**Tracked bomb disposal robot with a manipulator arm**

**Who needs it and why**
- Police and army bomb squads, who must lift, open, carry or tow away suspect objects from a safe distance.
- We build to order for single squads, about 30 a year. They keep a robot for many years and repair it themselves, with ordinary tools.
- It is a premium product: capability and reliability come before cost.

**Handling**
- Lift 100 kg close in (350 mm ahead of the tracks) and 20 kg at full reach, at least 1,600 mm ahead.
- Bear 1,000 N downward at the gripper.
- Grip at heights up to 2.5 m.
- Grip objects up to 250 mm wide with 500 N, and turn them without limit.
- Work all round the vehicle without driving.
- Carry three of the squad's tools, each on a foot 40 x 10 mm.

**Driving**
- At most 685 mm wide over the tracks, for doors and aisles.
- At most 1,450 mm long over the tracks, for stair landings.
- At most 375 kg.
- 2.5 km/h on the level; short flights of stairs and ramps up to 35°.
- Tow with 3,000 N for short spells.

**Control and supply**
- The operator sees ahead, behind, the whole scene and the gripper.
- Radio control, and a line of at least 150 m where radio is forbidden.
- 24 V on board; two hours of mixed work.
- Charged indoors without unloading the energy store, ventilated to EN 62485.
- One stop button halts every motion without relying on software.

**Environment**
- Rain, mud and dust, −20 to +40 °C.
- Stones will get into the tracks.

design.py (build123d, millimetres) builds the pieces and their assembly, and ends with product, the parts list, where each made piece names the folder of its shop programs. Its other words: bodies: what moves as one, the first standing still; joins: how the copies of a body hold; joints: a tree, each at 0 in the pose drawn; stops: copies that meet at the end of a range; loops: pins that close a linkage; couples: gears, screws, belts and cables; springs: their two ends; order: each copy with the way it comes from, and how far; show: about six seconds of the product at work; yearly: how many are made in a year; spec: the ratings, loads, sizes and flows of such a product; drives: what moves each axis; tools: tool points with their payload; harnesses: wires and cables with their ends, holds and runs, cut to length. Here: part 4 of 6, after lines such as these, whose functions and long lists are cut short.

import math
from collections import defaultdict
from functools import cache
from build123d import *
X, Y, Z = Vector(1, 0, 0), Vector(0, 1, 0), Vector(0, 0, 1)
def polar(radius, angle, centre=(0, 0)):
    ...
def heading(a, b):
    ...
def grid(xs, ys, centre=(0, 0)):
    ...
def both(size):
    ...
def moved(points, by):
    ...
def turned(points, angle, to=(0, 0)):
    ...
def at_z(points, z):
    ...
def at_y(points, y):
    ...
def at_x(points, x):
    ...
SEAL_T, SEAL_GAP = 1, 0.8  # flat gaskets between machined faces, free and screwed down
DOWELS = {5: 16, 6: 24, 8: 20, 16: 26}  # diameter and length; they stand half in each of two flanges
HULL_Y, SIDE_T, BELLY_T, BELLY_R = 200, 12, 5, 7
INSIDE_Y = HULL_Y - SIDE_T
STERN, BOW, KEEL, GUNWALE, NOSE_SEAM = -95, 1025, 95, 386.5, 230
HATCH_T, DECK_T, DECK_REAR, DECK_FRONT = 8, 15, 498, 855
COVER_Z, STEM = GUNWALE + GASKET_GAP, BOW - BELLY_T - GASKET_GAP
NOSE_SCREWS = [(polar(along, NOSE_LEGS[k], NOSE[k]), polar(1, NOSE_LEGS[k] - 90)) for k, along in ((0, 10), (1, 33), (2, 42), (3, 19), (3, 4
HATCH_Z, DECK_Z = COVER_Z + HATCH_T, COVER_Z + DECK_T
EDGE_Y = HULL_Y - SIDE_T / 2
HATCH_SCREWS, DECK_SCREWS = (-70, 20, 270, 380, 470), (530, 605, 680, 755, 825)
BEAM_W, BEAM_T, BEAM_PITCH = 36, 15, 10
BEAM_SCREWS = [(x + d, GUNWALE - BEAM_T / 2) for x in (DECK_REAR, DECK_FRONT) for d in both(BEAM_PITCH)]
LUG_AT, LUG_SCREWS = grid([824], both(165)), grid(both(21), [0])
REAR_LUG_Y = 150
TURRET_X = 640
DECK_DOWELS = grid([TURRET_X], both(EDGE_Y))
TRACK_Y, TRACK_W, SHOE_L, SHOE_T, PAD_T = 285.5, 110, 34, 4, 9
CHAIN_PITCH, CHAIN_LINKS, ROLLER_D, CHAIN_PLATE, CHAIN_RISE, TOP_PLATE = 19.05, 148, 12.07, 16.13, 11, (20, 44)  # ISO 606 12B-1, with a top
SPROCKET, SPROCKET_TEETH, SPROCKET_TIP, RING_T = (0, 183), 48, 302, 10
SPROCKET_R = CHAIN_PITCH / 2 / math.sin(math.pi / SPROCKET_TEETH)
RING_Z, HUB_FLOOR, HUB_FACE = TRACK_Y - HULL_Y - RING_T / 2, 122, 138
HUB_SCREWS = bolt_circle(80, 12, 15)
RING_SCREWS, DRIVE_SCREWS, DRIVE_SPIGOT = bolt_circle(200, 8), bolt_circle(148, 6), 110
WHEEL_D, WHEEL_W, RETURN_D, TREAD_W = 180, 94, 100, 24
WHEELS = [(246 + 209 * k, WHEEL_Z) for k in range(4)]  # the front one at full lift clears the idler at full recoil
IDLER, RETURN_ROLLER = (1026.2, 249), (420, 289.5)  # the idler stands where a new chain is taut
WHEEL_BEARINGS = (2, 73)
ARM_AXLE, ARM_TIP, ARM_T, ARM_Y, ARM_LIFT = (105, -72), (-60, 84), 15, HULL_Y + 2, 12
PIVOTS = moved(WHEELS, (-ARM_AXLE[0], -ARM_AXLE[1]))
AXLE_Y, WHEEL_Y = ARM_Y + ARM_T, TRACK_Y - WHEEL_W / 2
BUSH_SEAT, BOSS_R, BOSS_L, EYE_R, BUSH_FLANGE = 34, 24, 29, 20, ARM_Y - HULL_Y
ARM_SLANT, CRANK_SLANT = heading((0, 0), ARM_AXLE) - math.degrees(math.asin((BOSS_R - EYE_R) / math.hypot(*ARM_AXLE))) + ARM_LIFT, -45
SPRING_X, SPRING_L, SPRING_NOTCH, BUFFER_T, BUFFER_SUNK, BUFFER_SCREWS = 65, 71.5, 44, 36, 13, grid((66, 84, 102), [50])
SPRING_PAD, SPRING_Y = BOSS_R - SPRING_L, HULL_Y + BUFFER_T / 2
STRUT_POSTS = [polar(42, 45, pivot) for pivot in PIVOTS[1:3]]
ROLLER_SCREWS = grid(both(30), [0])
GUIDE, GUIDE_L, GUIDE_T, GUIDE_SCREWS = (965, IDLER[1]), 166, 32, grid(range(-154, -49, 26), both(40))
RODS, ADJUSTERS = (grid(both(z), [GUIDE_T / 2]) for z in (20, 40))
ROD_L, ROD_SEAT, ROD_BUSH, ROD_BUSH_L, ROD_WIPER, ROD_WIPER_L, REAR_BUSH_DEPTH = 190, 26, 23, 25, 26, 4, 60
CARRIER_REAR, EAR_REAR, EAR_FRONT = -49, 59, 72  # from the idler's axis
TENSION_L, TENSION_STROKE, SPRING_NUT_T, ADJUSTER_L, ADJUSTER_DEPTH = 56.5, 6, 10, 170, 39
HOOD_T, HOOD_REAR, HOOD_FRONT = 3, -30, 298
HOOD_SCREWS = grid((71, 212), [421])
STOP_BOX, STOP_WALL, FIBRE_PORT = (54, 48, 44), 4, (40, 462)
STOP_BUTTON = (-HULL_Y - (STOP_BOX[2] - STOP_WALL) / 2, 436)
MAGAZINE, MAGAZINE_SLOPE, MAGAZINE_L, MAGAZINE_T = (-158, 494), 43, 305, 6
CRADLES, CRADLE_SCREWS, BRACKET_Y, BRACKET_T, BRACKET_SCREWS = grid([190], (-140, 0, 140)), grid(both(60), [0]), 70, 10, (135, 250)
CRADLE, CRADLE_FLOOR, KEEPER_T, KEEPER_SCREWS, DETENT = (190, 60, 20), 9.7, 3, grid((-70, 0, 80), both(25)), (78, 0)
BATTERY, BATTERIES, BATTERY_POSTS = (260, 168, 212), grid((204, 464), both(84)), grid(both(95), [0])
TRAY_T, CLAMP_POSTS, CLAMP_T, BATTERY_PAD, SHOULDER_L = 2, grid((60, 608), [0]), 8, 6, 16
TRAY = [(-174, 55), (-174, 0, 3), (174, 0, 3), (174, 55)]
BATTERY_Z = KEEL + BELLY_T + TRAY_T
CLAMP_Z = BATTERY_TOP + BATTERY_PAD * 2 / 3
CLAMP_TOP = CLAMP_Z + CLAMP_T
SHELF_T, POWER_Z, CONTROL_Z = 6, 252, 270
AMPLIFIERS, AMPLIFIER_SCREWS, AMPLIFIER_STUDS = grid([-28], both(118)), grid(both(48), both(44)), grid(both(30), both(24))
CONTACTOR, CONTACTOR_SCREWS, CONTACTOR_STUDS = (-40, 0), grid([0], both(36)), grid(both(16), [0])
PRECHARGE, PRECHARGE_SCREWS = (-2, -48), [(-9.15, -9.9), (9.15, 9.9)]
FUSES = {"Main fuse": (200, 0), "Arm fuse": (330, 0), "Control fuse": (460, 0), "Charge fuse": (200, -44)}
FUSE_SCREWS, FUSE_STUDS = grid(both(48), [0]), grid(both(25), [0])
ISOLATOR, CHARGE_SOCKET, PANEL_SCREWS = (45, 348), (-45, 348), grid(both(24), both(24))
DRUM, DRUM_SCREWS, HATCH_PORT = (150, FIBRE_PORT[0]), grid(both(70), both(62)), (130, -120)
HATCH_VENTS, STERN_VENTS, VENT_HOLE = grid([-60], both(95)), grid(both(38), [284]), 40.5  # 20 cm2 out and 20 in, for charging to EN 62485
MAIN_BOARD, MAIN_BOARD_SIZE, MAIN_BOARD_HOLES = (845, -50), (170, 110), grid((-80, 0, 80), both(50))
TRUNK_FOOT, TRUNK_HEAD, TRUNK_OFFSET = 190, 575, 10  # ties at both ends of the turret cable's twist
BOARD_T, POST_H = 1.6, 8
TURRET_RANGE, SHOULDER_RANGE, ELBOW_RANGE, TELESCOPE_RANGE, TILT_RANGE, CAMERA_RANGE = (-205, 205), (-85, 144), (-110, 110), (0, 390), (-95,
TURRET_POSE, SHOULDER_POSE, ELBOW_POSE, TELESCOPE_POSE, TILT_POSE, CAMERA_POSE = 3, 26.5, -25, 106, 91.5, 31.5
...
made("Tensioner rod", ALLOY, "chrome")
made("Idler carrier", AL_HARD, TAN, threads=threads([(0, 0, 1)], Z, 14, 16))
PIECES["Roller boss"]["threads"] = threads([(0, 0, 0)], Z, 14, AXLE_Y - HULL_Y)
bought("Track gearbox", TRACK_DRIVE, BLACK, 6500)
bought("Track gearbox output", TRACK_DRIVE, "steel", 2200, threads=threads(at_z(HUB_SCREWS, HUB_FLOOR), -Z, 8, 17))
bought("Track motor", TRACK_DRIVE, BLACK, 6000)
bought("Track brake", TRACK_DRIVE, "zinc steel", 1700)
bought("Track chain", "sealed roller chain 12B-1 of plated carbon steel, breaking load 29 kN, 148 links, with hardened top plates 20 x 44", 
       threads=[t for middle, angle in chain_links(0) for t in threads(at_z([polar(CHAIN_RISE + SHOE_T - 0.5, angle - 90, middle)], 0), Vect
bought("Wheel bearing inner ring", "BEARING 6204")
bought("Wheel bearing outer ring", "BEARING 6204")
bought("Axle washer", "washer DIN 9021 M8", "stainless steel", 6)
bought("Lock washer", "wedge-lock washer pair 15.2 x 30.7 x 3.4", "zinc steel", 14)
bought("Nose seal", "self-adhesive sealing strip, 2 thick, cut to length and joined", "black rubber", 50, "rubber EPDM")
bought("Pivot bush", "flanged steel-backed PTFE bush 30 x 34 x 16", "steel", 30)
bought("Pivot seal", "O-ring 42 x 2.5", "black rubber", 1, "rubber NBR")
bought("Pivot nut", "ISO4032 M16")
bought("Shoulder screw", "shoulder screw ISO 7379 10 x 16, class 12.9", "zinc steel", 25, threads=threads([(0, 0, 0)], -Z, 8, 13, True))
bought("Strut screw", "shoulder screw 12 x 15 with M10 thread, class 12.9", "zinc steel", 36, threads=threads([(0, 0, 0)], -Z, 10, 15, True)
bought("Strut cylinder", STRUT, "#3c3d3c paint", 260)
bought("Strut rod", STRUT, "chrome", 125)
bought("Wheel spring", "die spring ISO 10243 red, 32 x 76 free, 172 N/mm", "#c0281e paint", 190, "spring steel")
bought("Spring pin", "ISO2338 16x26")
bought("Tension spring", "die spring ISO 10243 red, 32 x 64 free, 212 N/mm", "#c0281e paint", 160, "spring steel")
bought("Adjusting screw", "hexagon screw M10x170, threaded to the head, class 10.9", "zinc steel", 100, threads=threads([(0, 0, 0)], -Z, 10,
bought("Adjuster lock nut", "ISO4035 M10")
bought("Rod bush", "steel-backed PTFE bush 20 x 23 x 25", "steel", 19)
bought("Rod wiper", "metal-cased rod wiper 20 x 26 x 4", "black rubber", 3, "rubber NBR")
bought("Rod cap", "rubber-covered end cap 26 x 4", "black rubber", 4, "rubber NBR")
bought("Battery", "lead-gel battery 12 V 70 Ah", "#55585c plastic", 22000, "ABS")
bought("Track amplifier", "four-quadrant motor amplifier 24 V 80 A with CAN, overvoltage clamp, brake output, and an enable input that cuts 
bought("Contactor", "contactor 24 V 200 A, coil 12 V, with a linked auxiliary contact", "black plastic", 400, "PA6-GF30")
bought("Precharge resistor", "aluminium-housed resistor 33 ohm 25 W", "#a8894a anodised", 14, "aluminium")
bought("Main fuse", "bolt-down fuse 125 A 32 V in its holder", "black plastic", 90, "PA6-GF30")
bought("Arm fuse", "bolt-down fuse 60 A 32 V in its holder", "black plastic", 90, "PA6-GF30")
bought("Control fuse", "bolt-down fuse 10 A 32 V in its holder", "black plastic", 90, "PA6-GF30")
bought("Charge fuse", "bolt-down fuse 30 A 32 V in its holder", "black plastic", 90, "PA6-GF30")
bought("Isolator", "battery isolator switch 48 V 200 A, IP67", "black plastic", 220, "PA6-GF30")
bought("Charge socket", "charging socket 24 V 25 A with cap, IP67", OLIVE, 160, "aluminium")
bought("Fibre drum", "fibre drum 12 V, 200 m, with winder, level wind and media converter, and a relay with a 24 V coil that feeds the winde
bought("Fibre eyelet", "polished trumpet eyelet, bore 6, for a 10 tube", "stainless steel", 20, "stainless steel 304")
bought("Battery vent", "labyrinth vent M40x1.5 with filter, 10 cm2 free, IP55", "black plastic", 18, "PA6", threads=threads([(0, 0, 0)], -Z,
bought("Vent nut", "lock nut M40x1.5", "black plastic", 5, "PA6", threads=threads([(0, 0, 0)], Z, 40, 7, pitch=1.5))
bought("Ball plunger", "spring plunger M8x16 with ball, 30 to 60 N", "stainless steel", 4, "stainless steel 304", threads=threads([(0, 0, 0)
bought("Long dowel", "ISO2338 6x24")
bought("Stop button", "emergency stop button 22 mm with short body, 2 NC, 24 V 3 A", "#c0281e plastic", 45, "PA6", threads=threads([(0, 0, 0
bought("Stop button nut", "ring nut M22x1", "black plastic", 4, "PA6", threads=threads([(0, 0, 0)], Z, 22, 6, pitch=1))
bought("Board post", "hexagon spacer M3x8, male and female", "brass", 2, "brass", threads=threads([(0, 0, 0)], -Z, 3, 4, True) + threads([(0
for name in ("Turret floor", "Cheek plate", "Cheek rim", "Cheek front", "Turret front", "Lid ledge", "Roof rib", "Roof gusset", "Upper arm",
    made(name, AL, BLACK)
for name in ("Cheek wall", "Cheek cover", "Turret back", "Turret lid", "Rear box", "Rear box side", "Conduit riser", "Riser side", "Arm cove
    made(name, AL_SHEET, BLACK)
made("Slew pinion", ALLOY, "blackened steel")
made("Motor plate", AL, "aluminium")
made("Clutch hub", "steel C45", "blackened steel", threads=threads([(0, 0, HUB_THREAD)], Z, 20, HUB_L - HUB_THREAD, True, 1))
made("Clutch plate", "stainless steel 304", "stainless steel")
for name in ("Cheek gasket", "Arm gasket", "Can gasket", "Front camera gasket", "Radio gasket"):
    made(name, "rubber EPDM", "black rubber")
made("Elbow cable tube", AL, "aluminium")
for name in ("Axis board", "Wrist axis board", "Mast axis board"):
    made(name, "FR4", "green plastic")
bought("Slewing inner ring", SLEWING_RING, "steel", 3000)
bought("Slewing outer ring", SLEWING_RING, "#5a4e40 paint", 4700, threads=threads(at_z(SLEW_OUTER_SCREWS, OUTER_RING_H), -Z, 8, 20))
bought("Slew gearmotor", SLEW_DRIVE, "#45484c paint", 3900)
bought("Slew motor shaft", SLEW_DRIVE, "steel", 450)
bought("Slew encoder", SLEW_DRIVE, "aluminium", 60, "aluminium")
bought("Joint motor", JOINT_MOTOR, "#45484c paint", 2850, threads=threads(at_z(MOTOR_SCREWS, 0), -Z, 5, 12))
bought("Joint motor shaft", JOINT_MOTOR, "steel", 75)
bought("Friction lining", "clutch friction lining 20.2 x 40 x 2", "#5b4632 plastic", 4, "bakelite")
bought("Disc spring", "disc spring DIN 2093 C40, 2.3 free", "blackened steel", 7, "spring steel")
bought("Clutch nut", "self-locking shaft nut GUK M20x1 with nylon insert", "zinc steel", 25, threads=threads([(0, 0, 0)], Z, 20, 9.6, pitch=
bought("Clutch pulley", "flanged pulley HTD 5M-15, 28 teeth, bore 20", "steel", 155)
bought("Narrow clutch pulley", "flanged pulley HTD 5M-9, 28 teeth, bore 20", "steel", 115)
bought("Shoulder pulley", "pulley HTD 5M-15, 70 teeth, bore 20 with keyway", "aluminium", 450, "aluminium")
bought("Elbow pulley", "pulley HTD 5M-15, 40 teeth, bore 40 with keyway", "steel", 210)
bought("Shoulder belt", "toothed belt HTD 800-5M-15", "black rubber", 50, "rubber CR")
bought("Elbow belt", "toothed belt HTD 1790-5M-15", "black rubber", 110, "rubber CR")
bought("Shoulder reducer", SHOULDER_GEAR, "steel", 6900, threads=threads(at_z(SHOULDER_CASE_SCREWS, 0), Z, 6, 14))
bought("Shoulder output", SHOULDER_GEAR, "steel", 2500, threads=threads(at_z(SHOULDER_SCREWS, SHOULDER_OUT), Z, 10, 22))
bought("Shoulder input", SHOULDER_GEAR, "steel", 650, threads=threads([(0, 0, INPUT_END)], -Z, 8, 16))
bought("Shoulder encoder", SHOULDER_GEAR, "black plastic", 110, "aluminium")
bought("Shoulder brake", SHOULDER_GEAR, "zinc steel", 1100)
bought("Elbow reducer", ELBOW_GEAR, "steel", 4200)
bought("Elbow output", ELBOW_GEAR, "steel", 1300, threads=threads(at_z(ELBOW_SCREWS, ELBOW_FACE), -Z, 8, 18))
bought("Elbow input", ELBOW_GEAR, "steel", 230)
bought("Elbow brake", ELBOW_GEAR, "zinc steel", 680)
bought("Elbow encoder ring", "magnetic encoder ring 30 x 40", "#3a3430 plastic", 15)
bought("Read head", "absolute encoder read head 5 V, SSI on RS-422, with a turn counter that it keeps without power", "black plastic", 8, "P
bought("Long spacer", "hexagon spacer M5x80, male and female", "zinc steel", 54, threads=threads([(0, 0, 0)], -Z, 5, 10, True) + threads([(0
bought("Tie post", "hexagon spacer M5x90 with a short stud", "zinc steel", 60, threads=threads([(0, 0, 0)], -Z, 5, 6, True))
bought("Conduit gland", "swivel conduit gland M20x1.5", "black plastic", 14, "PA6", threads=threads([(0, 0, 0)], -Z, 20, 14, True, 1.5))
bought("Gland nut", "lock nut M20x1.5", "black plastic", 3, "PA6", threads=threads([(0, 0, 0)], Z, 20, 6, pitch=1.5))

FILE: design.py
bought("Front camera", "drive camera 12 V with two LED lamps, IP67", "#3c3d3c paint", 420, "aluminium")
bought("Rear camera", "drive camera 12 V on a swivel foot, IP67", "#4a4a4c paint", 300, "aluminium", threads=threads([(0, 0, 0)], -Z, 12, 14, True))
bought("Camera socket", "angled bulkhead connector, 4 pins, IP67", "nickel", 45, "brass", threads=threads([(0, 0, 0)], -Z, 12, 14, True))
bought("Panel nut", "ISO4035 M12")
bought("Eye bolt", "eye bolt DIN 580 M12", "blackened steel", 170, threads=threads([(0, 0, 0)], -Z, 12, 20.5, True))
bought("Clinch nut", "self-clinching nut M8", "stainless steel", 4, threads=threads([(0, 0, -2.2)], Z, 8, 7.7))
bought("Radio", "data and video radio 12 V 10 W with CAN, IP67", BLACK, 900, "aluminium", threads=threads([(-70, *AERIAL_AT[1:])], -X, 8, 10, True, 0.75))
bought("Aerial", "whip aerial with angle plug", "#2a2a2c plastic", 50, threads=threads([(4, 0, 0)], X, 8, 10, pitch=0.75))
bought("Flange dowel", "ISO2338 8x20")
bought("Turret grommet", "sleeve grommet for a 40 hole in a 15 wall", "black rubber", 25, "rubber EPDM")
bought("Lid seal", "self-adhesive sealing strip, 1 thick, cut to length and joined", "black rubber", 15, "rubber EPDM")
bought("Tie mount", "adhesive cable tie mount 14 x 14", "white plastic", 1, "PA6")

for name in ("Right housing", "Left housing", "Outer tube", "Camera post"):
    made(name, AL, BLACK)
for name in ("Bulkhead", "Nut block", "Inner spacer", "Outer spacer", "Tilt spacer", "Tilt cable tube"):
    made(name, AL, "aluminium")
for name in ("Wrist head", "Head cover", "Tilt case", "Wrist saddle", "Wrist barrel", "Wrist cap", "Wrist ring"):
    made(name, AL, SILVER)
for name in ("Roll spindle", "Gripper adapter", "Gripper body", "Gripper cover", "Jaw"):
    made(name, AL_HARD, DRAB)
made("Inner link", AL_HARD, BRONZE)
made("Outer link", AL_HARD, BRONZE)
made("Inner tube", AL, SAND)
made("Access plug", "brass C360", "brass")
made("Guide bush", ACETAL, "black plastic")
made("Wiper", "felt", "#2a2a2c felt")
for name in ("Housing gasket", "Head gasket", "Cap gasket", "Pan gasket"):
    made(name, "rubber EPDM", "black rubber")
made("Jaw pad", "rubber NBR", "black rubber")
made("Socket panel", AL_SHEET, GREY)
made("Top cover", AL_SHEET, BLACK)
made("Jaw yoke", ALLOY, "zinc steel")
made("Tilt hub", ALLOY, "zinc steel")
made("Camera yoke", "PA12", "#35363a plastic")
bought("Threaded insert", "knurled heat-set insert M4 x 8.1", "brass", 0.9, "brass", threads=threads([(0, 0, 0)], -Z, 4, INSERT_L))
TELESCOPE_DRIVE = "DC motor 24 V 200 W with 8:1 gear"
bought("Telescope motor", TELESCOPE_DRIVE, "#45484c paint", 1750, threads=threads(at_z(TELESCOPE_MOTOR_SCREWS, 0), -Z, 5, 12))
bought("Telescope motor shaft", TELESCOPE_DRIVE, "steel", 75)
THRUST_UNIT = "flanged double-row angular contact bearing 12 x 55 with long inner ring"
bought("Thrust bearing", THRUST_UNIT, "steel", 270)
bought("Thrust inner ring", THRUST_UNIT, "steel", 60)
bought("Lead screw", "lead screw Tr20x4 with bronze flange nut", "steel", 950, threads=threads([(0, 0, -29)], -Z, 10, 11, True) + threads([(0, 0, SCREW_L)], -Z, 8, 16))
bought("Screw key", "parallel key DIN 6885 B 4 x 4 x 10", "steel", 1.3)
bought("Screw nut", "ISO4032 M10")
bought("Lead nut", "lead screw Tr20x4 with bronze flange nut", "bronze", 170, "phosphor bronze")
bought("Screw pulley", "pulley HTD 5M-9, 24 teeth, bore 12 with keyway", "steel", 95)
bought("Screw encoder ring", "magnetic encoder ring 20 x 30", "#3a3430 plastic", 11)
bought("Telescope belt", "toothed belt HTD 340-5M-9", "black rubber", 13, "rubber CR")
bought("Tool socket", "accessory socket, 4 pins, with cap, IP67", "nickel", 30, "brass", threads=threads([(0, 0, 0)], -Z, 12, 13, True))
bought("Panel lamp", "LED indicator 8 mm, 12 V 0.2 W, IP67", "#2f9e55 plastic", 5, "brass", threads=threads([(0, 0, 0)], -Z, 8, 13, True))
bought("Grease nipple", "grease nipple DIN 71412 A M6", "zinc steel", 3, threads=threads([(0, 0, 0)], -Z, 6, 5.5, True))
bought("Vent", "pressure equalising vent, IP67", "black plastic", 8, "PA6", threads=threads([(0, 0, 0)], -Z, 12, 11, True))
bought("Housing dowel", "ISO2338 5x16")
bought("Palm pin", "ISO2338 10x40")
bought("Jaw pin", "ISO2338 10x24")
bought("Set screw", "ISO4026 M6x16")
bought("Bush screw", "ISO4026 M6x12")
TILT_GEAR = "strain wave component set 160:1, size 32, 281 N m average: circular spline, cup and hollow wave generator"
TILT_DRIVE = "hollow-shaft DC torque motor 24 V 120 W with 2 N m spring brake, and an absolute SSI encoder for a tube through it"
bought("Tilt reducer", TILT_GEAR, "steel", 640)
bought("Tilt output", TILT_GEAR, "steel", 100)
bought("Tilt input", TILT_GEAR, "steel", 300)
bought("Tilt bearing inner ring", "cross-roller bearing 60 x 90 x 13", "steel", 125)
bought("Tilt bearing outer ring", "cross-roller bearing 60 x 90 x 13", "steel", 175)
bought("Tilt seal", "shaft seal 60 x 75 x 8", "black rubber", 15, "rubber NBR")
bought("Tilt motor shaft", TILT_DRIVE, "steel", 230)
bought("Tilt motor", TILT_DRIVE, "#45484c paint", 1000, threads=threads(at_z(TILT_BRAKE_SCREWS, TILT_MOTOR_END), Z, 3, 6))
bought("Tilt brake", TILT_DRIVE, "zinc steel", 270)
bought("Tilt encoder", TILT_DRIVE, "black plastic", 30, "aluminium")
bought("Cable grip", "split sealing insert 24 x 8 for a bundle of 5", "black rubber", 4, "rubber NBR")
bought("Wrist cable grip", "split sealing insert 24 x 8 for a bundle of 7 to 9", "black rubber", 4, "rubber NBR")
ROLL_DRIVE = "DC motor 24 V 60 W with planetary gear 500:1 and brake"
bought("Roll motor", ROLL_DRIVE, "#45484c paint", 1100)
bought("Roll motor shaft", ROLL_DRIVE, "steel", 55)
bought("Slip coupling", "slip coupling 60 N m, bores 14 and 18 with flats", "blackened steel", 190)
bought("Roll bearing inner ring", "ball bearing 61912-2RS, 60 x 85 x 13", "steel", 85)
bought("Roll bearing outer ring", "ball bearing 61912-2RS, 60 x 85 x 13", "steel", 115)
bought("Circlip", "circlip DIN 471 60 x 2", "blackened steel", 13, "spring steel", flexible=True)
bought("Roll seal", "shaft seal 68 x 80 x 8", "black rubber", 15, "rubber NBR")
SLIP_RING = "slip ring with a 35 bore, 12 ways 5 A, with flying leads at both ends and an absolute SSI encoder"
bought("Slip ring stator", SLIP_RING, "aluminium", 90, "aluminium")
bought("Slip ring rotor", SLIP_RING, "black plastic", 50, "PA6")
JAW_DRIVE = "DC motor 24 V 60 W with SSI encoder and Micro-Fit socket, sealed 42 mm planetary gear 160:1, needle thrust bearing, lead screw Tr12x3 and nut"
bought("Jaw motor", JAW_DRIVE, "#45484c paint", 720, threads=threads(at_z(JAW_MOTOR_SCREWS, 0), -Z, 4, 10))
bought("Jaw screw", JAW_DRIVE, "steel", 85)
bought("Jaw nut", JAW_DRIVE, "bronze", 45, "phosphor bronze")
bought("Gripper camera", "gripper camera 12 V with two LED lamps, IP67", SILVER, 380, "aluminium")
bought("Camera seal", "O-ring 9.3 x 1.5", "black rubber", 0.1, "rubber NBR")
bought("Xray set", "portable X-ray set in its carrying frame", "#26282a plastic", 9000, "ABS", prop=True)
PAN_DRIVE = "pan actuator 24 V 10 W, worm gear, with SSI encoder and 12-way slip ring, IP67"
bought("Pan actuator", PAN_DRIVE, "#35363a paint", 380, "aluminium")
bought("Pan output", PAN_DRIVE, "#35363a paint", 130, "aluminium", threads=threads(at_z(POST_SCREWS, PAN_H), -Z, 5, 8))
NOD_DRIVE = "tilt actuator 24 V 8 W, worm gear, with SSI encoder, IP67"
bought("Nod actuator", NOD_DRIVE, "#35363a paint", 230, "aluminium")
bought("Nod shaft", NOD_DRIVE, "steel", 35)
bought("Overview camera", "zoom camera 12 V with lamp, IP67", "#35363a paint", 950, "aluminium", threads=threads([(0, 0.8 - YOKE_GAP, 0)], Y, 8, 15))


# ================================================================ where each copy goes, in the order of assembly

PLACES, BODIES = defaultdict(list), defaultdict(list, hull=[])
ORDER, JOINS, JOINTS, STOPS, LOOPS, COUPLES, SPRINGS, DRIVES = ([] for _ in range(8))
SCREW_STANDARDS = {"Cap": "ISO4762", "Button": "ISO7380", "Flat": "ISO10642"}
# These sizes clamp the reducers' flanges, and are of class 12.9 in zinc flake wherever they are used; M6 is drawn up to 12 N m, M8 to 26 and M10 to 51
FLANGE_SCREWS = {f"Cap screw M{size}" for size in ("6x16", "6x20", "8x16", "8x25", "10x30")}
WHEEL_TURNS = {}  # for one turn of the sprocket


class Link:
    """A body, the frame that its copies are placed in, and the list of steps that they are added to."""

    def __init__(self, body, frame=Location(), steps=ORDER):
        self.body, self.frame, self.steps = body, frame, steps

    def carrying(self, body, frame=Location()):
        return Link(body, self.frame * frame, self.steps)

    def aside(self):
        """The same body, built up on the bench."""
        return Link(self.body, self.frame, [])

    def point(self, point):
        return [round(v, 4) for v in (self.frame * Location(tuple(point))).position]

    def way(self, way):
        return [round(v, 6) for v in (self.frame * Location(tuple(way))).position - self.frame.position]

    def place(self, piece, points, axis=Z, x=None):
        names = []
        for point in points if isinstance(points, list) else [points]:
            PLACES[piece].append(self.frame * seat(point, axis, x))
            names.append(f"{piece}-{len(PLACES[piece])}")
        BODIES[self.body] += names
        return names

    def step(self, names, way, travel):
        """The way is one direction, or a list of straight moves from the place outward."""
        self.steps.append({"put": names, "path": [self.way(move) for move in way]} if isinstance(way, list) else {"put": names, "from": self.way(way), "travel": travel})

    def put(self, piece, points, axis=Z, x=None, way=None, travel=60, **joins):
        """Places copies and fits them; press=[...], weld=[...] and the like join them to those copies."""
        names = self.place(piece, points, axis, x)
        self.step(names, way or axis, travel)
        for kind, others in joins.items():
            join(names, others, kind)
        return names

    def screws(self, head, size, length, points, axis, then=None, sunk=0, lock=()):
        # All screws get thread locker, which also seals holes through a wall; it is listed only where they turn or shake
        piece = f"{head} screw M{size}x{length}"
        grade, finish = (" 12.9", "zinc flake steel") if piece in FLANGE_SCREWS else ("", "stainless steel")
        PIECES[piece] = {"bought": f"{SCREW_STANDARDS[head]} M{size}x{length}{grade}", "finish": finish}
        return self.put(piece, points, axis, way=then and [axis * (length + sunk + 2), then], travel=length + 5, glue=lock)

    def dowels(self, piece, across, points, axis, into):
        """They stand out of a flange along the axis, and carry its torque."""
        self.put(piece, [tuple(Vector(p) - axis * DOWELS[across] / 2) for p in points], axis, press=into)  # m6 in H7, a drive fit

    def bedded_dowels(self, piece, across, points, axis, link):
        """Dowels h8, pushed by hand into a reducer's waxed H7 holes. Gap-filling retaining compound sets them in the link where the reducer holds them, so all bear alike."""
        self.put(piece, [tuple(Vector(p) - axis * DOWELS[across] / 2) for p in points], axis, glue=link)

    def unit(self, parts, point, axis=Z, x=None, way=None, travel=60):
        """The parts of a bought unit, each with the name of its body, fitted as one."""
        names = [self.carrying(body).place(piece, point, axis, x)[0] for piece, body in parts.items()]
        self.step(names, way or axis, travel)
        return names

    def fit(self, name, bench, way, travel=60):
        self.steps.append({"group": name, "steps": bench.steps})
        self.step(["@" + name], way, travel)

    def joint(self, name, kind, body, point, axis, **words):
        JOINTS.append({"name": name, "type": kind, "on": self.body, "moves": body.body, "at": self.point(point), "axis": self.way(axis), **words})

    def bearing(self, piece, inner, point, axis, way, travel=30, housing=(), shaft=()):
        """A ball bearing whose outer ring goes with this body; it is pressed into the housing or on to the shaft."""
        rings = self.place(piece + " outer ring", point, axis), inner.place(piece + " inner ring", point, axis)
        self.step(rings[0] + rings[1], way, travel)
        join(rings[0], housing, "press")
        join(rings[1], shaft, "press")


def join(names, others, kind):
    # Bought bushes, seals and pins that are pressed in are drawn at their nominal sizes
    JOINS.extend([name, other, kind] for name in names for other in others)


def drive(joint, by, rated, peak, speed, brake=True):
    DRIVES.append({"joint": joint, "by": by, "rated": rated, "peak": peak, "speed": speed, "brake": brake})


def couple(follows, driver, between, **words):
    COUPLES.append({"follows": follows, "drive": driver, "between": between, **words})


def span(limits, pose):
    return [limit - pose for limit in limits]


hull = Link("hull")


def weld_hull():
    belly = hull.put("Belly plate", (0, 0, 0), -Y, way=Z)
    hull.put("Battery tray", (0, 0, KEEL + BELLY_T), travel=320, weld=belly)
    hull.put("Clamp post", at_z(CLAMP_POSTS, KEEL + BELLY_T), travel=320, weld=belly)
    sides = hull.put("Hull side", (0, -INSIDE_Y, 0), -Y, weld=belly) + hull.put("Hull side", (0, HULL_Y, 0), -Y, way=Y, weld=belly)
    hull.put("Power shelf", (0, 0, POWER_Z - SHELF_T), travel=160, weld=sides)
    hull.put("Control shelf", (0, 0, CONTROL_Z - SHELF_T), travel=160, weld=sides)


def fit_wheel(carrier, name, centre, out, piece="Wheel", cap="Wheel cap", tyre="Wheel tyre"):
    """A stub axle in its carrier, and on it a wheel with two bearings."""
    def at(y):
        return centre[0], out.Y * y, centre[1]

    carrier.put("Lock washer", at(AXLE_Y), out)
    axle = carrier.put("Stub axle", at(AXLE_Y), out)
    bench = carrier.aside()
    turning = bench.carrying(name)
    wheel = turning.put(piece, at(WHEEL_Y), out)
    tread = turning.put(tyre, at(WHEEL_Y), out, way=-out, overmould=wheel)
    turning.put(tyre, at(WHEEL_Y + WHEEL_W - TREAD_W), out, overmould=wheel)
    turning.bearing("Wheel bearing", bench, at(WHEEL_Y + WHEEL_BEARINGS[0]), out, -out, housing=wheel)
    bench.put("Bearing spacer", at(WHEEL_Y + WHEEL_BEARINGS[0] + 14), out, travel=90)
    turning.bearing("Wheel bearing", bench, at(WHEEL_Y + WHEEL_BEARINGS[1]), out, out, housing=wheel)
    carrier.fit(name, bench, out, 120)
    carrier.put("Axle washer", at(WHEEL_Y + WHEEL_BEARINGS[1] + 14), out)
    carrier.screws("Button", 8, 16, at(WHEEL_Y + WHEEL_BEARINGS[1] + 16), out, lock=axle)
    carrier.carrying(name).put(cap, at(WHEEL_Y + WHEEL_W), out, snap=wheel)
    carrier.joint(name, "hinge", turning, at(TRACK_Y), Y)
    return tread


def fit_strut(arm, anchor, tip, out, crank):
    """A spring strut from a post on the hull to the tip of a bell crank.

    Its wheel starts to give at 480 N, the mean wheel load, and reaches the stop at 1930 N; with 100 kg in the gripper the front pair stands on it.
    """
    along = Vector(tip[0] - anchor[0], 0, tip[1] - anchor[1]).normalized()
    foot, top = at_y([anchor, tip], out.Y * AXLE_Y)
    post = fit_stud("Strut post", anchor, out)
    cylinder, rod = hull.carrying(arm.body + " strut"), hull.carrying(arm.body + " strut rod")
    parts = cylinder.place("Strut cylinder", foot, out, along) + rod.place("Strut rod", top, out, along)
    hull.step(parts, out, 60)
    hull.put("Strut screw", foot, out, glue=post)
    arm.put("Strut screw", top, out, glue=crank)
    hull.joint(cylinder.body, "hinge", cylinder, Vector(foot) + out * STRUT_Z, Y)
    cylinder.joint(rod.body, "slide", rod, Vector(foot) + out * STRUT_Z + along * 70, along)
    LOOPS.append({"between": [rod.body, arm.body], "at": list(Vector(top) + out * STRUT_Z), "axis": [0, 1, 0]})
    STOPS.append({"joint": arm.body, "at": ARM_LIFT, "between": parts})


def fit_stud(piece, centre, out):
    stud = hull.put(piece, at_y([centre], out.Y * HULL_Y), out)
    hull.put("Pivot nut", at_y([centre], out.Y * INSIDE_Y), -out, way=[out * -40, X * (200 - centre[0]), Z * 250], glue=stud)
    return stud

def fit_arm(arm, piece, pivot, slant, out):
    """Two flanged bushes span 33 and take the thrust both ways; 2400 N on the wheel is 33 MPa at their edges. O-rings keep the dirt out."""
    def at(y):
        return pivot[0], out.Y * y, pivot[1]

    bench = arm.aside()
    lever = bench.put("Left " + piece.lower() if out.Y > 0 else piece, at(ARM_Y), -Y, *at_y([polar(1, slant)], 0))
    for face, side in ((ARM_Y, -1), (ARM_Y + BOSS_L, 1)):
        bench.put("Pivot bush", at(face + side * BUSH_FLANGE), out * -side, way=out * side, press=lever)
        bench.put("Pivot seal", at(face + side * BUSH_FLANGE / 2), out * side)
    hull.fit(arm.body, bench, out, 60)
    fit_stud("Pivot stud", pivot, out)
    # its spring holds the wheel down on the track, and the ground lifts it
    hull.joint(arm.body, "hinge", arm, at(ARM_Y + BOSS_L / 2), -Y, range=[0, ARM_LIFT], holds_by="load")
    return lever


def fit_wheel_spring(arm, pivot, out, lever):
    """A die spring on two pins. Its wheel starts to give at 480 N, and the arm lands on the seat at 1830 N."""
    along, up = (Vector(*at_y([polar(1, ARM_SLANT + turn)], 0)) for turn in (0, 90))
    foot, top = at_y(turned(grid([SPRING_X], (SPRING_PAD, BOSS_R)), ARM_SLANT, pivot), out.Y * SPRING_Y)
    arm.dowels("Spring pin", 16, [foot], up, lever)
    spring = arm.put("Wheel spring", foot, up, along, way=[up * 15, out * 60])
    bench = hull.aside()
    block = bench.put("Buffer seat", at_y([pivot], out.Y * SPRING_Y + BUFFER_T / 2), -Y, along)
    bench.dowels("Spring pin", 16, [top], -up, block)
    hull.fit(arm.body + " seat", bench, [up * 15, out * 60])
    hull.screws("Cap", 8, 35, at_y(turned(BUFFER_SCREWS, ARM_SLANT, pivot), out.Y * (HULL_Y + BUFFER_T - BUFFER_SUNK)), out)
    SPRINGS.append({"copy": spring[0], "from": ["hull", top], "to": [arm.body, foot]})
    STOPS.append({"joint": arm.body, "at": ARM_LIFT, "between": lever + block})


def fit_tensioner(side, out):
    """Each spring is caged at 1600 N between the carrier's ear and a nut locked on its screw. Backing both screws out of the guide moves the idler forward.

    They are set to 700 N in the track; their 22 of travel take up 38 of chain, which is one pair of links. The drive's 1820 N does not move the idler.
    A stone does, from 2300 N, by 6 to the stop; that lets out 10 of chain, and it takes 17 to climb the sprocket's teeth.
    """
    def at(points, x):
        return [(x, out.Y * (HULL_Y + y), GUIDE[1] + z) for z, y in points]

    carrier, ear = hull.carrying(side + " tensioner"), IDLER[0] + EAR_REAR
    bench = hull.aside()
    guide = bench.put("Tensioner guide", at_y([GUIDE], out.Y * HULL_Y), out)
    for x, way, depth, seal in ((GUIDE[0], X, ROD_WIPER_L + ROD_BUSH_L, "Rod wiper"), (GUIDE[0] - GUIDE_L, -X, REAR_BUSH_DEPTH, "Rod cap")):
        bench.put("Rod bush", at(RODS, x - way.X * depth), way, travel=70, press=guide)
        bench.put(seal, at(RODS, x - way.X * ROD_WIPER_L), way, press=guide)
    hull.fit(side + " tensioner guide", bench, out)
    hull.screws("Cap", 6, 35, at_y(moved(GUIDE_SCREWS, GUIDE), out.Y * (HULL_Y + GUIDE_T - 7)), out)
    bench = carrier.aside()
    block = bench.put("Idler carrier", at_y([IDLER], out.Y * HULL_Y), out)
    bench.put("Tensioner rod", at(RODS, IDLER[0] + CARRIER_REAR), X, way=-X, glue=block)
    hull.fit(carrier.body, bench, X, 210)
    for foot, top in zip(at(ADJUSTERS, ear - TENSION_L), at(ADJUSTERS, ear)):
        bench = hull.aside()
        nut = bench.put("Spring nut", foot, X)
        SPRINGS.append({"copy": bench.put("Tension spring", foot, X)[0], "from": ["hull", foot], "to": [carrier.body, top]})
        hull.fit(nut[0].lower(), bench, out)
        hull.put("Adjuster lock nut", (GUIDE[0], *foot[1:]), X, way=out)
        screw = hull.put("Adjusting screw", (IDLER[0] + EAR_FRONT, *foot[1:]), X, travel=ADJUSTER_L + 5, glue=nut)
    hull.joint(carrier.body, "slide", carrier, at(RODS, GUIDE[0])[0], X, range=[-TENSION_STROKE, 0])
    STOPS.extend({"joint": carrier.body, "at": stroke, "between": block + other} for stroke, other in ((-TENSION_STROKE, nut), (0, screw)))
    return carrier


def fit_running_gear(side, out):
    def at(points, y):
        return at_y(points, out.Y * y)

    sprocket = hull.carrying(side + " track")
    flange = at([SPROCKET], HULL_Y)
    case = [name for piece in ("Track gearbox", "Track motor", "Track brake") for name in hull.place(piece, flange, out)]
    output = sprocket.place("Track gearbox output", flange, out)
    hull.step(case + output, out, 220)
    hull.screws("Cap", 10, 25, at(moved(DRIVE_SCREWS, SPROCKET), HULL_Y + 13), out)
    hull.joint(sprocket.body, "hinge", sprocket, at([SPROCKET], TRACK_Y)[0], Y)
    drive(sprocket.body, [case[0], output[0]], 160, 265, 330)  # 3 km/h; both pull 3600 N at the amplifiers' 80 A

    tensioner = fit_tensioner(side, out)
    arms = [hull.carrying(f"{side} arm {k + 1}") for k in range(len(PIVOTS))]
    for arm, pivot in zip(arms[:2], PIVOTS):
        fit_wheel_spring(arm, pivot, out, fit_arm(arm, "Swing arm", pivot, ARM_SLANT, out))
    cranks = [fit_arm(arm, "Bell crank", pivot, CRANK_SLANT, out) for arm, pivot in zip(arms[2:], PIVOTS[2:])]
    for arm, post, tip, crank in zip(arms[2:], STRUT_POSTS, moved(PIVOTS[2:], ARM_TIP), cranks):
        fit_strut(arm, post, tip, out, crank)
    hull.put("Roller boss", at([RETURN_ROLLER], HULL_Y), out)
    hull.screws("Cap", 6, 20, at(moved(ROLLER_SCREWS, RETURN_ROLLER), AXLE_Y - 7), out)
    wheels = [f"{side} wheel {k + 1}" for k in range(len(WHEELS))]
    for arm, name, centre in zip(arms, wheels, WHEELS):
        fit_wheel(arm, name, centre, out)
    idler = fit_wheel(tensioner, side + " idler", IDLER, out)
    fit_wheel(hull, side + " return roller", RETURN_ROLLER, out, "Return roller", "Roller cap", "Roller tyre")

    bench = sprocket.aside()
    hub = bench.put("Sprocket hub", flange, out)
    ring = bench.put("Sprocket ring", (SPROCKET[0], out.Y * TRACK_Y + RING_T / 2, SPROCKET[1]), -Y, way=-out)
    bench.screws("Cap", 8, 25, at(moved(RING_SCREWS, SPROCKET), HULL_Y + RING_Z), -out, lock=hub)
    hull.fit(side + " sprocket", bench, out, 80)
    sprocket.screws("Flat", 8, 30, at(moved(HUB_SCREWS, SPROCKET), HULL_Y + HUB_FACE), out, lock=output)

    chain = hull.place("Track chain", (0, out.Y * TRACK_Y, 0), -Y)
    ORDER.append({"put": chain, "in_place": "wound"})  # it is laid round the wheels and closed with a connecting link
    for middle, angle in chain_links(0):
        link = hull.carrying("hull", seat(at([polar(CHAIN_RISE + SHOE_T, angle - 90, middle)], TRACK_Y)[0], *at_y([polar(1, angle + 90), polar(1, angle)], 0)))
        bench = link.aside()
        shoe = bench.put("Track shoe", (0, 0, 0))
        bench.put("Track pad", (0, 0, 0), way=-Z, travel=15, overmould=shoe)  # vulcanised on
        link.fit(shoe[0].lower(), bench, -Z, 35)
        link.screws("Button", 6, 8, (0, 0, 0), -Z, lock=chain)
    # The track runs round sprocket and idler, whose tyres bear on the shoes; road wheels and roller run free on its straights
    couple(side + " idler", sprocket.body, idler + ring, belt=chain[0], ratio=round(SPROCKET_R / (WHEEL_D / 2 - CHAIN_RISE), 3))
    WHEEL_TURNS.update({sprocket.body: 1, side + " return roller": 2 * SPROCKET_R / RETURN_D, **dict.fromkeys(wheels, 2 * SPROCKET_R / WHEEL_D)})


def fit_board(link, piece, holes, centre, axis=Z, x=X, way=Z):
    """A board on hexagon spacers, over the face that holds the centre."""
    face = link.carrying(link.body, seat(centre, axis, x))
    face.put("Board post", at_z(holes, 0), way=way, travel=160)
    face.put(piece, (0, 0, POST_H), way=way, travel=160)
    face.screws("Cap", 3, 6, at_z(holes, POST_H + BOARD_T), Z)


def fit_hull_electrics():
    hull.put("Battery vent", at_x(STERN_VENTS, STERN), -X)
    hull.put("Vent nut", at_x(STERN_VENTS, STERN + BELLY_T), X, travel=40)
    for piece, centres, pattern, z in (("Track amplifier", AMPLIFIERS, AMPLIFIER_SCREWS, POWER_Z), ("Contactor", [CONTACTOR], CONTACTOR_SCREWS, POWER_Z)):
        hull.put(piece, at_z(centres, z), travel=150)
        hull.screws("Cap", 5, 10, at_z([p for c in centres for p in moved(pattern, c)], z + 4), Z)
    hull.put("Precharge resistor", (*PRECHARGE, POWER_Z), travel=150)
    hull.screws("Cap", 3, 8, at_z(moved(PRECHARGE_SCREWS, PRECHARGE), POWER_Z + 2), Z)
    for piece, (y, z) in (("Isolator", ISOLATOR), ("Charge socket", CHARGE_SOCKET)):
        hull.put(piece, (STERN, y, z), -X)
        hull.screws("Cap", 4, 12, at_x(moved(PANEL_SCREWS, (y, z)), STERN - 6), -X)
    fit_board(hull, "Main board", MAIN_BOARD_HOLES, (*MAIN_BOARD, CONTROL_Z))
    for k, (side, (x, _)) in enumerate(zip(both(1), CLAMP_POSTS), 1):  # foam, squeezed by a third, takes up the batteries' tolerance
        hull.put("Battery pad", (0, side * (TRAY[-1][0] - TRAY_T), BATTERY_Z + 28), Y * side, way=[Y * -side * 10, Z * 300], glue=["Battery tray-1"])
        hull.put("Post pad", (x - side * 10, 0, BATTERY_Z + 100), X * side, way=Z, travel=250, glue=[f"Clamp post-{k}"])
    for centre in BATTERIES:
        hull.put("Battery", (*centre, BATTERY_Z), travel=300)
    bench = hull.aside()
    bench.put("Battery pad", (0, 0, CLAMP_Z), way=-Z, glue=bench.put("Battery clamp", (0, 0, CLAMP_Z)))
    hull.fit("battery clamp", bench, Z, 90)
    hull.put("Shoulder screw", at_z(CLAMP_POSTS, CLAMP_TOP - SHOULDER_L))
    for piece, centre in FUSES.items():
        hull.put(piece, (*centre, CLAMP_TOP), travel=80)
        hull.screws("Cap", 5, 10, at_z(moved(FUSE_SCREWS, centre), CLAMP_TOP + 4), Z)
    hull.put("Cross beam", at_z(grid((DECK_REAR, DECK_FRONT), [0]), GUNWALE - BEAM_T))
    for out in both(Y):
        hull.screws("Button", 6, 25, at_y(BEAM_SCREWS, out.Y * HULL_Y), out)
    hull.put("Deck gasket", (0, 0, GUNWALE))
    hull.put("Nose seal", (0, 0, 0), -Y, way=X + Z, glue=["Hull side-1", "Hull side-2"])


def close_hull():
    """The rear hatch, the fibre drum, and the hood with the tool magazine."""
    bench = hull.aside()
    hatch = bench.put("Rear hatch", (0, 0, COVER_Z))
    bench.put("Hood rail", [(0, HOOD_T + 15 - HULL_Y, 0), (0, HULL_Y - HOOD_T, 0)], -Y, way=Z, weld=hatch)
    bench.put("Towing eye", [(0, y + 6, HATCH_Z) for y in both(REAR_LUG_Y)], -Y, way=Z, weld=hatch)
    bench.put("Battery vent", at_z(HATCH_VENTS, HATCH_Z))
    bench.put("Vent nut", at_z(HATCH_VENTS, COVER_Z), -Z, Y)
    hull.fit("rear hatch", bench, Z, 60)
    hull.screws("Flat", 6, 20, at_z(grid(HATCH_SCREWS, both(EDGE_Y)), HATCH_Z), Z)
    hull.put("Fibre drum", (*DRUM, HATCH_Z))
    hull.screws("Cap", 6, 12, at_z(moved(DRUM_SCREWS, DRUM), HATCH_Z + 4), Z)
    hull.put("Cable grip", (*HATCH_PORT, COVER_Z), press=hatch)
    wire_hood()

    bench = hull.aside()
    hood = bench.put("Hood", (0, 0, 0), -Y)
    side = bench.put("Right hood side", (0, HOOD_T - HULL_Y, 0), -Y, weld=hood)
    bench.put("Stop box", (HOOD_FRONT, -HULL_Y, STOP_BUTTON[1]), -Y, weld=side)
    bench.put("Hood side", (0, HULL_Y, 0), -Y, way=Y, weld=hood)
    guide = bench.put("Fibre guide", FIBRE_IN, Y, -X, way=-X, weld=hood)
    bench.put("Magazine bracket", [(0, y + BRACKET_T / 2, 0) for y in both(BRACKET_Y)], -Y, way=Z, weld=hood)
    for mouth, way in ((FIBRE_IN, X), (FIBRE_OUT, FIBRE_WAY)):
        bench.put("Fibre eyelet", mouth, way, travel=20, glue=guide)
    slope = bench.carrying("hull", Pos(MAGAZINE[0], 0, MAGAZINE[1]) * Rot(0, -MAGAZINE_SLOPE, 0))
    slope.put("Magazine plate", (0, 0, 0))
    slope.screws("Button", 5, 16, at_z(grid(BRACKET_SCREWS, both(BRACKET_Y)), MAGAZINE_T), Z)
    for centre in CRADLES:
        holder = slope.carrying("hull", Pos(*centre, MAGAZINE_T)).aside()
        cradle = holder.put("Tool cradle", (0, 0, 0))
        holder.put("Ball plunger", (*DETENT, CRADLE_FLOOR), way=-Z, glue=cradle)
        holder.put("Tool keeper", (0, 0, CRADLE[2]))
        holder.screws("Button", 4, 12, at_z(KEEPER_SCREWS, CRADLE[2] + KEEPER_T), Z)
        slope.fit(cradle[0].lower(), holder, Z)
    slope.screws("Flat", 5, 16, at_z([p for c in CRADLES for p in moved(CRADLE_SCREWS, c)], MAGAZINE_T + CRADLE_FLOOR), Z)
    bench.put("Stop button", (HOOD_FRONT, *STOP_BUTTON), X)
    bench.put("Stop button nut", (HOOD_FRONT - STOP_WALL, *STOP_BUTTON), -X, way=[X * -24, Y * 60])
    hull.fit("hood", bench, Z, 250)
    for out in both(Y):
        hull.screws("Button", 6, 16, at_y(HOOD_SCREWS, out.Y * HULL_Y), out)


deck = hull.carrying("hull", Pos(TURRET_X, 0, 0))
turret = deck.carrying("turret", Rot(0, 0, TURRET_POSE))
upper_arm = turret.carrying("upper arm", Pos(SHOULDER[0], 0, SHOULDER[1]) * Rot(0, SHOULDER_POSE - 90, 0))
crown = turret.carrying("turret", Pos(CHEEK_CROWN[0], 0, CHEEK_CROWN[1]) * Rot(0, -CROWN_SLOPE, 0))


def fit_clutch(rotor, shaft, frame, pulley, width):
    """On a motor's shaft, z along it: a pulley between two linings. It only drives; the brakes hold the joints.

    The nut sets four springs in series to 540 N over 1.2 mm, for a slip at 5 N m; after 0.1 mm of wear it is 4.7.
    """
    bench = rotor.carrying(rotor.body, frame).aside()
    bench.put("Clutch hub", (0, 0, HUB_Z), glue=[shaft])
    z, names = PULLEY_Z - LINING_T, []
    for piece, thick in (("Friction lining", LINING_T), (pulley, width), ("Friction lining", LINING_T), ("Clutch plate", 2)):
        names += bench.put(piece, (0, 0, z))
        z += thick
    for k in range(DISC_SPRINGS):
        bench.put("Disc spring", (0, 0, z + 2 * (k + 1 - k % 2)), Z if k % 2 else -Z, way=Z)
    bench.put("Clutch nut", (0, 0, z + 2 * DISC_SPRINGS))
    join(names[0:3:2], names[1:2], "glue")  # the linings are bonded to the pulley
    rotor.fit(rotor.body + " clutch", bench, Z)
    return names[1]


def fit_joint_motor(link, name, face, way):
    """Motor, plate and clutch are built up together; the shaft points to the right."""
    bench = link.carrying(link.body, seat(face, -Y)).aside()
    rotor = bench.carrying(name)
    motor = bench.unit({"Joint motor": link.body, "Joint motor shaft": name}, (0, 0, 0))
    bench.put("Motor plate", (0, 0, 0))
    bench.screws("Flat", 5, 16, at_z(MOTOR_SCREWS, MOTOR_PLATE_T), Z)
    pulley = fit_clutch(rotor, motor[1], seat((0, 0, TURNED_ROUND), -Z), "Clutch pulley", PULLEY_W)
    link.fit(name, bench, way, 170)
    bench.joint(name, "hinge", rotor, (0, 0, 0), -Z)
    return motor, pulley


def fit_belt(link, piece, point, axis, toward):
    belt = link.place(piece, point, axis, toward)
    link.steps.append({"put": belt, "in_place": "wound"})  # an endless belt, slipped over its pulleys and drawn without teeth
    return belt[0]


def fit_read_head(link, centre, axis, outward, ring_radius):
    head = link.carrying(link.body, seat(centre, axis, outward) * Pos(ring_radius + HEAD_GAP, 0, 0))
    head.put("Read head", (0, 0, 0))
    head.screws("Cap", 3, 10, at_z(HEAD_SCREWS, 6), Z, Z * 50)


def fit_deck():
    hull.put("Tie post", (CLAMP_POSTS[1][0] + 10, TRUNK_OFFSET, TRUNK_FOOT), X, Z, way=[X * 15, Z * 230])
    for k, point in enumerate(at_z(DECK_DOWELS, COVER_Z), 1):
        hull.dowels("Long dowel", 6, [point], Z, [f"Hull side-{k}"])
    plate = deck.put("Deck", (0, 0, COVER_Z))  # with flange sealant on the hull's sides
    hull.screws("Cap", 6, 25, at_z(grid(DECK_SCREWS, both(EDGE_Y)), DECK_Z - 4), Z)
    hull.put("Lashing lug", at_z(LUG_AT, DECK_Z))
    hull.screws("Cap", 8, 25, at_z([p for lug in LUG_AT for p in moved(LUG_SCREWS, lug)], DECK_Z + 11), Z)
    deck.put("Turret grommet", (0, 0, COVER_Z), press=plate)
    deck.step(deck.place("Slewing inner ring", (0, 0, DECK_Z)) + turret.place("Slewing outer ring", (0, 0, DECK_Z)), Z, 60)
    deck.screws("Cap", 8, 40, at_z(SLEW_INNER_SCREWS, DECK_Z + INNER_RING_H), Z)
    deck.joint("turret", "hinge", turret, (0, 0, DECK_Z + 18), Z, range=span(TURRET_RANGE, TURRET_POSE))


def fit_turret():
    bench = turret.aside()
    floor = bench.put("Turret floor", (0, 0, FLOOR_Z))
    plate = bench.put("Cheek plate", (0, CHEEK_Y, 0), -Y, way=Z, weld=floor)
    front = bench.put("Cheek front", (TURRET_FRONT - FRONT_T, 0, 0), X, weld=floor + plate)
    wall = bench.put("Cheek wall", (0, CHEEK_IN, 0), -Y, way=Z, travel=350, weld=plate + front)
    bench.put("Cheek rim", (0, RIM_T - TURRET_Y, 0), -Y, weld=floor + wall + front)
    bench.put("Turret front", (TURRET_FRONT - FRONT_T, 0, 0), X, weld=floor + plate)
    back = bench.put("Turret back", (0, 0, 0), -Y, way=-X, weld=floor + plate)
    rib = bench.put("Roof rib", (RIB_REAR, 0, 0), X, way=Y, travel=280, weld=back + plate)
    bench.put("Roof gusset", (0, TURRET_Y, 0), -Y, way=Y, weld=back + rib)
    bench.put("Lid ledge", (0, 0, LID_SEAT - LEDGE_T), weld=plate + rib)
    box = bench.put("Rear box", (0, REAR_BOX_Y[1], 0), -Y, way=-X, weld=back)
    bench.put("Rear box side", [(0, REAR_BOX_Y[0], 0), (0, REAR_BOX_Y[1] + BOX_T, 0)], -Y, way=-X, travel=120, weld=back + box)
    riser = bench.put("Conduit riser", (0, RISER_Y[1], 0), -Y, way=Z, weld=back)
    bench.put("Riser side", [(0, RISER_Y[0], 0), (0, RISER_Y[1] + BOX_T, 0)], -Y, way=Z, travel=100, weld=back + riser)
    turret.fit("turret", bench, Z)
    for x, y in SLEW_OUTER_SCREWS:
        turret.screws("Cap", 8, 30, (x, y, FLOOR_TOP), Z, Vector(-x / 2, 0, 150) if y > CHEEK_Y else Vector(0, -150, 40))

    bench = turret.aside()
    clocked = (*polar(1, PINION_ANGLE - TURRET_POSE * SLEW_TEETH / PINION_TEETH), 0)
    motor = bench.place("Slew gearmotor", (*PINION_AT, FLOOR_TOP)) + bench.carrying("slew pinion").place("Slew motor shaft", (*PINION_AT, FLOOR_TOP), Z, clocked)
    bench.step(motor + bench.place("Slew encoder", (*PINION_AT, FLOOR_TOP + 84)), Z, 60)
    pinion = bench.carrying("slew pinion").put("Slew pinion", (*PINION_AT, PINION_Z), Z, clocked, way=-Z, glue=motor[1:])
    turret.fit("slew drive", bench, [Z * 52, X * 148, Z * 170])
    turret.screws("Cap", 8, 25, at_z(moved(SLEW_MOTOR_SCREWS, PINION_AT), FLOOR_TOP + 10), Z, Z * 150)
    turret.joint("slew pinion", "hinge", turret.carrying("slew pinion"), (*PINION_AT, FLOOR_TOP), Z)
    couple("slew pinion", "turret", [pinion[0], "Slewing inner ring-1"], ratio=-SLEW_TEETH / PINION_TEETH)
    drive("turret", motor, 380, 500, 15)
    turret.put("Turret grommet", (0, 0, FLOOR_Z), travel=200, press=floor)
    turret.put("Tie post", (-TRUNK_OFFSET, CHEEK_Y, TRUNK_HEAD), Y, Z, way=[Y * 22, Z * 80])

    case = (SHOULDER[0], CHEEK_IN, SHOULDER[1])
    parts = {"Shoulder reducer": "turret", "Shoulder output": "upper arm", "Shoulder input": "shoulder input"}
    reducer = [turret.carrying(body).place(piece, case, -Y, at_y([polar(1, 90 - SHOULDER_POSE)], 0)[0] if body == "upper arm" else X)[0] for piece, body in parts.items()]
    bench = turret.aside()
    tail = [turret.place(piece, at_y([SHOULDER], CHEEK_IN - z), -Y)[0] for piece, z in (("Shoulder encoder", CASE_L), ("Shoulder brake", CASE_L + CASE_ENCODER_L))]
    bench.step(reducer + tail, Z, 60)
    bench.dowels("Flange dowel", 8, at_y(moved(CASE_DOWELS, SHOULDER), CHEEK_IN), Y, reducer[:1])
    turret.fit("shoulder reducer", bench, [Y * -24, Vector(-90, 0, -3.2), Vector(-50, 0, -6), Vector(-70, 0, -70), Y * -160])
    turret.screws("Cap", 6, 20, at_y(moved(SHOULDER_CASE_SCREWS, SHOULDER), CHEEK_Y - 6), Y)
    belt_y = CHEEK_IN - MOTOR_L - OUTBOARD_Z
    shaft = turret.carrying("shoulder input")
    wheel = shaft.put("Shoulder pulley", at_y([SHOULDER], belt_y), -Y)
    shaft.put("Axle washer", at_y([SHOULDER], belt_y - PULLEY_W), -Y)
    shaft.screws("Button", 8, 16, at_y([SHOULDER], belt_y - PULLEY_W - 2), -Y, lock=reducer[2:])
    turret.put("Long spacer", at_y(moved(MOTOR_PLATE_SCREWS, SHOULDER_MOTOR), CHEEK_IN), -Y, travel=160)
    motor, pulley = fit_joint_motor(turret, "shoulder motor", (SHOULDER_MOTOR[0], CHEEK_IN - MOTOR_L, SHOULDER_MOTOR[1]), -Y)
    turret.screws("Cap", 5, 16, at_y(moved(MOTOR_PLATE_SCREWS, SHOULDER_MOTOR), CHEEK_IN - MOTOR_L - MOTOR_PLATE_T), -Y, Y * -40)
    belt = fit_belt(turret, "Shoulder belt", (SHOULDER_MOTOR[0], belt_y - BELT_Z, SHOULDER_MOTOR[1]), -Y, at_y([polar(1, heading(SHOULDER_MOTOR, SHOULDER))], 0)[0])
    turret.joint("shoulder", "hinge", upper_arm, case, Y, range=span(SHOULDER_RANGE, SHOULDER_POSE))
    turret.joint("shoulder input", "hinge", shaft, (SHOULDER[0], CHEEK_IN - 50, SHOULDER[1]), Y)
    couple("shoulder input", "shoulder", [reducer[2], reducer[1]], ratio=-171, unit=True)
    couple("shoulder motor", "shoulder input", [pulley, wheel[0]], belt=belt)
    drive("shoulder", motor, 1300, 1600, 8)  # 2140:1; the load chart asks 1240 N m at most

    fit_board(turret, "Axis board", AXIS_BOARD_HOLES, (TURRET_BOARD[0], CHEEK_IN, TURRET_BOARD[1]), -Y)
    turret.put("Front camera gasket", (TURRET_FRONT, *FRONT_CAMERA), X)
    turret.put("Front camera", (GASKET_X, *FRONT_CAMERA), X)
    turret.screws("Button", 5, 12, at_x(moved(FRONT_CAMERA_SCREWS, FRONT_CAMERA), GASKET_X + 4), X)
    turret.put("Radio gasket", (TURRET_FRONT, *RADIO), X, travel=170)
    turret.put("Radio", (GASKET_X, *RADIO), X, travel=170)
    turret.screws("Cap", 5, 60, at_x(moved(RADIO_SCREWS, RADIO), GASKET_X + 50), X)
    for piece, point in (("Rear camera", REAR_CAMERA), ("Camera socket", CAMERA_SOCKET)):
        crown.put(piece, (*point, 0))
    crown.put("Panel nut", at_z([REAR_CAMERA, CAMERA_SOCKET], -SKIN_T), -Z, way=[Z * -20, Y * -100])
    turret.put("Eye bolt", (TURRET_REAR, *STRAP_EYE), -X, Z)  # for a tool's strap
    turret.put("Panel nut", (TURRET_REAR + SKIN_T, *STRAP_EYE), X, way=[X * 20, Y * -100])
    turret.put("Conduit gland", CONDUIT_FOOT, CONDUIT_WAY)
    turret.put("Gland nut", CONDUIT_FOOT - CONDUIT_WAY * BOX_T, -CONDUIT_WAY, way=[CONDUIT_WAY * -13, Z * -125, Y * 140])


def fit_upper_arm():
    def at(points, depth):
        return at_y(points, UPPER_LEFT - depth)

    elbow = (UPPER_ARM, 0)
    upper_arm.bedded_dowels("Flange dowel", 8, at(OUTPUT_DOWELS, UPPER_T), Y, ["Upper arm-1"])
    beam = upper_arm.put("Upper arm", (0, UPPER_LEFT, 0), -Y, way=Y, travel=280)
    upper_arm.screws("Cap", 10, 30, at(SHOULDER_SCREWS, FOOT_WALL + 6), Y, Y * 80)
    upper_arm.bedded_dowels("Flange dowel", 8, at(moved(ELBOW_DOWELS, elbow), ELBOW_SEAT), Y, beam)
    reducer = upper_arm.place("Elbow reducer", at([elbow], ELBOW_SEAT), Y) + forearm.place("Elbow output", at([(0, 0)], ELBOW_L), Y)
    reducer += upper_arm.carrying("elbow input").place("Elbow input", at([elbow], ELBOW_SEAT), Y)
    upper_arm.step(reducer + upper_arm.place("Elbow brake", at([elbow], ELBOW_SEAT), -Y), Y, 80)
    upper_arm.screws("Cap", 8, 45, at(moved(ELBOW_CASE_SCREWS, elbow), ELBOW_SEAT - ELBOW_FLANGE), Y)
    belt_depth = MOTOR_SEAT - MOTOR_PLATE_T + OUTBOARD_Z
    wheel = upper_arm.carrying("elbow input").put("Elbow pulley", at([elbow], belt_depth + 1), -Y, glue=reducer[2:])
    # The belt slides over the elbow's pulley, which has no flanges, and the motor's pulley is then led through its loop
    belt = fit_belt(upper_arm, "Elbow belt", (0, UPPER_LEFT - belt_depth - BELT_Z, 0), -Y, X)
    motor, pulley = fit_joint_motor(upper_arm, "elbow motor", (0, UPPER_LEFT - MOTOR_SEAT + MOTOR_PLATE_T, 0), Y)
    upper_arm.screws("Cap", 5, 16, at(MOTOR_PLATE_SCREWS, MOTOR_SEAT - MOTOR_PLATE_T), Y, Y * 80)
    output = upper_arm.carrying("forearm")
    tube = output.put("Elbow cable tube", (UPPER_ARM, HOUSING_Y + ELBOW_OFFSET + 3, 0), -Y, way=Y, travel=110, glue=reducer[1:2])
    output.put("Elbow encoder ring", at([elbow], ENCODER_SEAT), -Y, glue=tube)
    fit_read_head(upper_arm, at([elbow], ENCODER_SEAT)[0], -Y, X + Z, 20)
    upper_arm.joint("elbow", "hinge", output, at([elbow], -15)[0], Y, range=span(ELBOW_RANGE, ELBOW_POSE))
    upper_arm.joint("elbow input", "hinge", upper_arm.carrying("elbow input"), at([elbow], 15)[0], Y)
    couple("elbow input", "elbow", [reducer[2], reducer[1]], ratio=-160, unit=True)
    couple("elbow motor", "elbow input", [pulley, wheel[0]], belt=belt)
    drive("elbow", motor, 585, 800, 12)  # 1140:1; the load chart asks 577 N m at most
    upper_arm.put("Conduit gland", (ARM_GLAND, UPPER_LEFT, 0), Y)
    edge = upper_arm.carrying("upper arm", Pos(CLEAT_AT, UPPER_LEFT - UPPER_T / 2, -arm_edge(CLEAT_AT, 0)) * Rot(0, 180 - ARM_TAPER, 0))
    edge.put("Cable cleat", (0, 0, 0))
    edge.screws("Cap", 4, 12, at_z(CLEAT_SCREWS, 5), Z)

def close_covers():
    upper_arm.put("Can gasket", (0, UPPER_LEFT, 0), Y, travel=130)
    upper_arm.put("Motor can", (0, UPPER_LEFT + SEAL_GAP, 0), Y, travel=130)
    upper_arm.screws("Cap", 4, 12, at_y(CAN_SCREWS, UPPER_LEFT + SEAL_GAP + 5), Y)
    upper_arm.put("Arm gasket", (0, UPPER_LEFT - UPPER_T + ARM_COVER_T + SEAL_GAP, 0), -Y, way=[Y * -4.5, X * 100, Y * -60])
    upper_arm.put("Arm cover", (0, UPPER_LEFT - UPPER_T + ARM_COVER_T, 0), -Y, way=[Y * -3.5, X * 100, Y * -60])
    upper_arm.screws("Button", 5, 12, at_y(ARM_SCREWS, UPPER_LEFT - UPPER_T), -Y)
    turret.put("Lid seal", (0, 0, 0), way=[Z * 2 + Y * 2, Y * 280], glue=["Turret front-1", "Lid ledge-1"])
    turret.put("Turret lid", (0, 0, 0), way=[Z * 2 + Y * 2, Y * 280])
    turret.screws("Button", 5, 12, at_z(LID_SCREWS + LEDGE_SCREWS, LID_Z), Z)
    turret.screws("Button", 5, 12, at_y([*SKIRT_SCREWS, *GUSSET_SCREWS, LID_SIDE_SCREW], LID_Y), Y)
    turret.put("Cheek gasket", (0, -TURRET_Y, 0), -Y)
    bench = turret.aside()
    cover = bench.put("Cheek cover", (0, -TURRET_Y - SEAL_GAP, 0), -Y)
    bench.put("Clinch nut", at_y([OPTION_SCREW], -TURRET_Y - SEAL_GAP), Y, press=cover)
    bench.screws("Button", 8, 10, at_y([OPTION_SCREW], -TURRET_Y - SEAL_GAP - SKIN_T), -Y)  # it blanks the fixing of the optional side box
    turret.fit("cheek cover", bench, -Y)
    turret.screws("Button", 5, 12, at_y(RIM_SCREWS + SKIRT_SCREWS, -TURRET_Y - SEAL_GAP - SKIN_T), -Y)
    turret.put("Aerial", (GASKET_X + AERIAL_AT[2], RADIO[0] + AERIAL_AT[0], RADIO[1] + AERIAL_AT[1]), Z, Y, way=-Y)
    hull.put("Nose plate", (0, 0, 0), -Y, way=[X * 3 + Z * 3, X * 180])  # it opens the main board's bay
    for point, out in NOSE_SCREWS:
        hull.screws("Button", 6, 16, [(point[0], y, point[1]) for y in both(EDGE_Y)], Vector(out[0], 0, out[1]))


forearm = upper_arm.carrying("forearm", Pos(UPPER_ARM, ELBOW_OFFSET, 0) * Rot(0, 90 + ELBOW_POSE, 0))
panel = forearm.carrying("forearm", Pos(HOUSING[3][0], 0, HOUSING[3][1]) * Rot(0, -SLOPE, 0))
telescope = forearm.carrying("telescope", Pos(FOREARM + TELESCOPE_POSE, 0, 0))
wrist = telescope.carrying("wrist", Pos(0, -ELBOW_OFFSET, 0) * Rot(0, 90 + TILT_POSE, 0))
gripper = wrist.carrying("gripper")
mast = forearm.carrying("camera post", Pos(*MAST))
camera = mast.carrying("camera", Pos(0, 0, CAMERA_Z) * Rot(0, CAMERA_POSE, 0))


def pin_bush(link, rear, wall):
    for out in both(Z):
        link.put("Bush screw", (rear + BUSH_L / 2, TUBE_Y - BUSH_PIN, out.Z * OUTER_H), out, glue=wall)
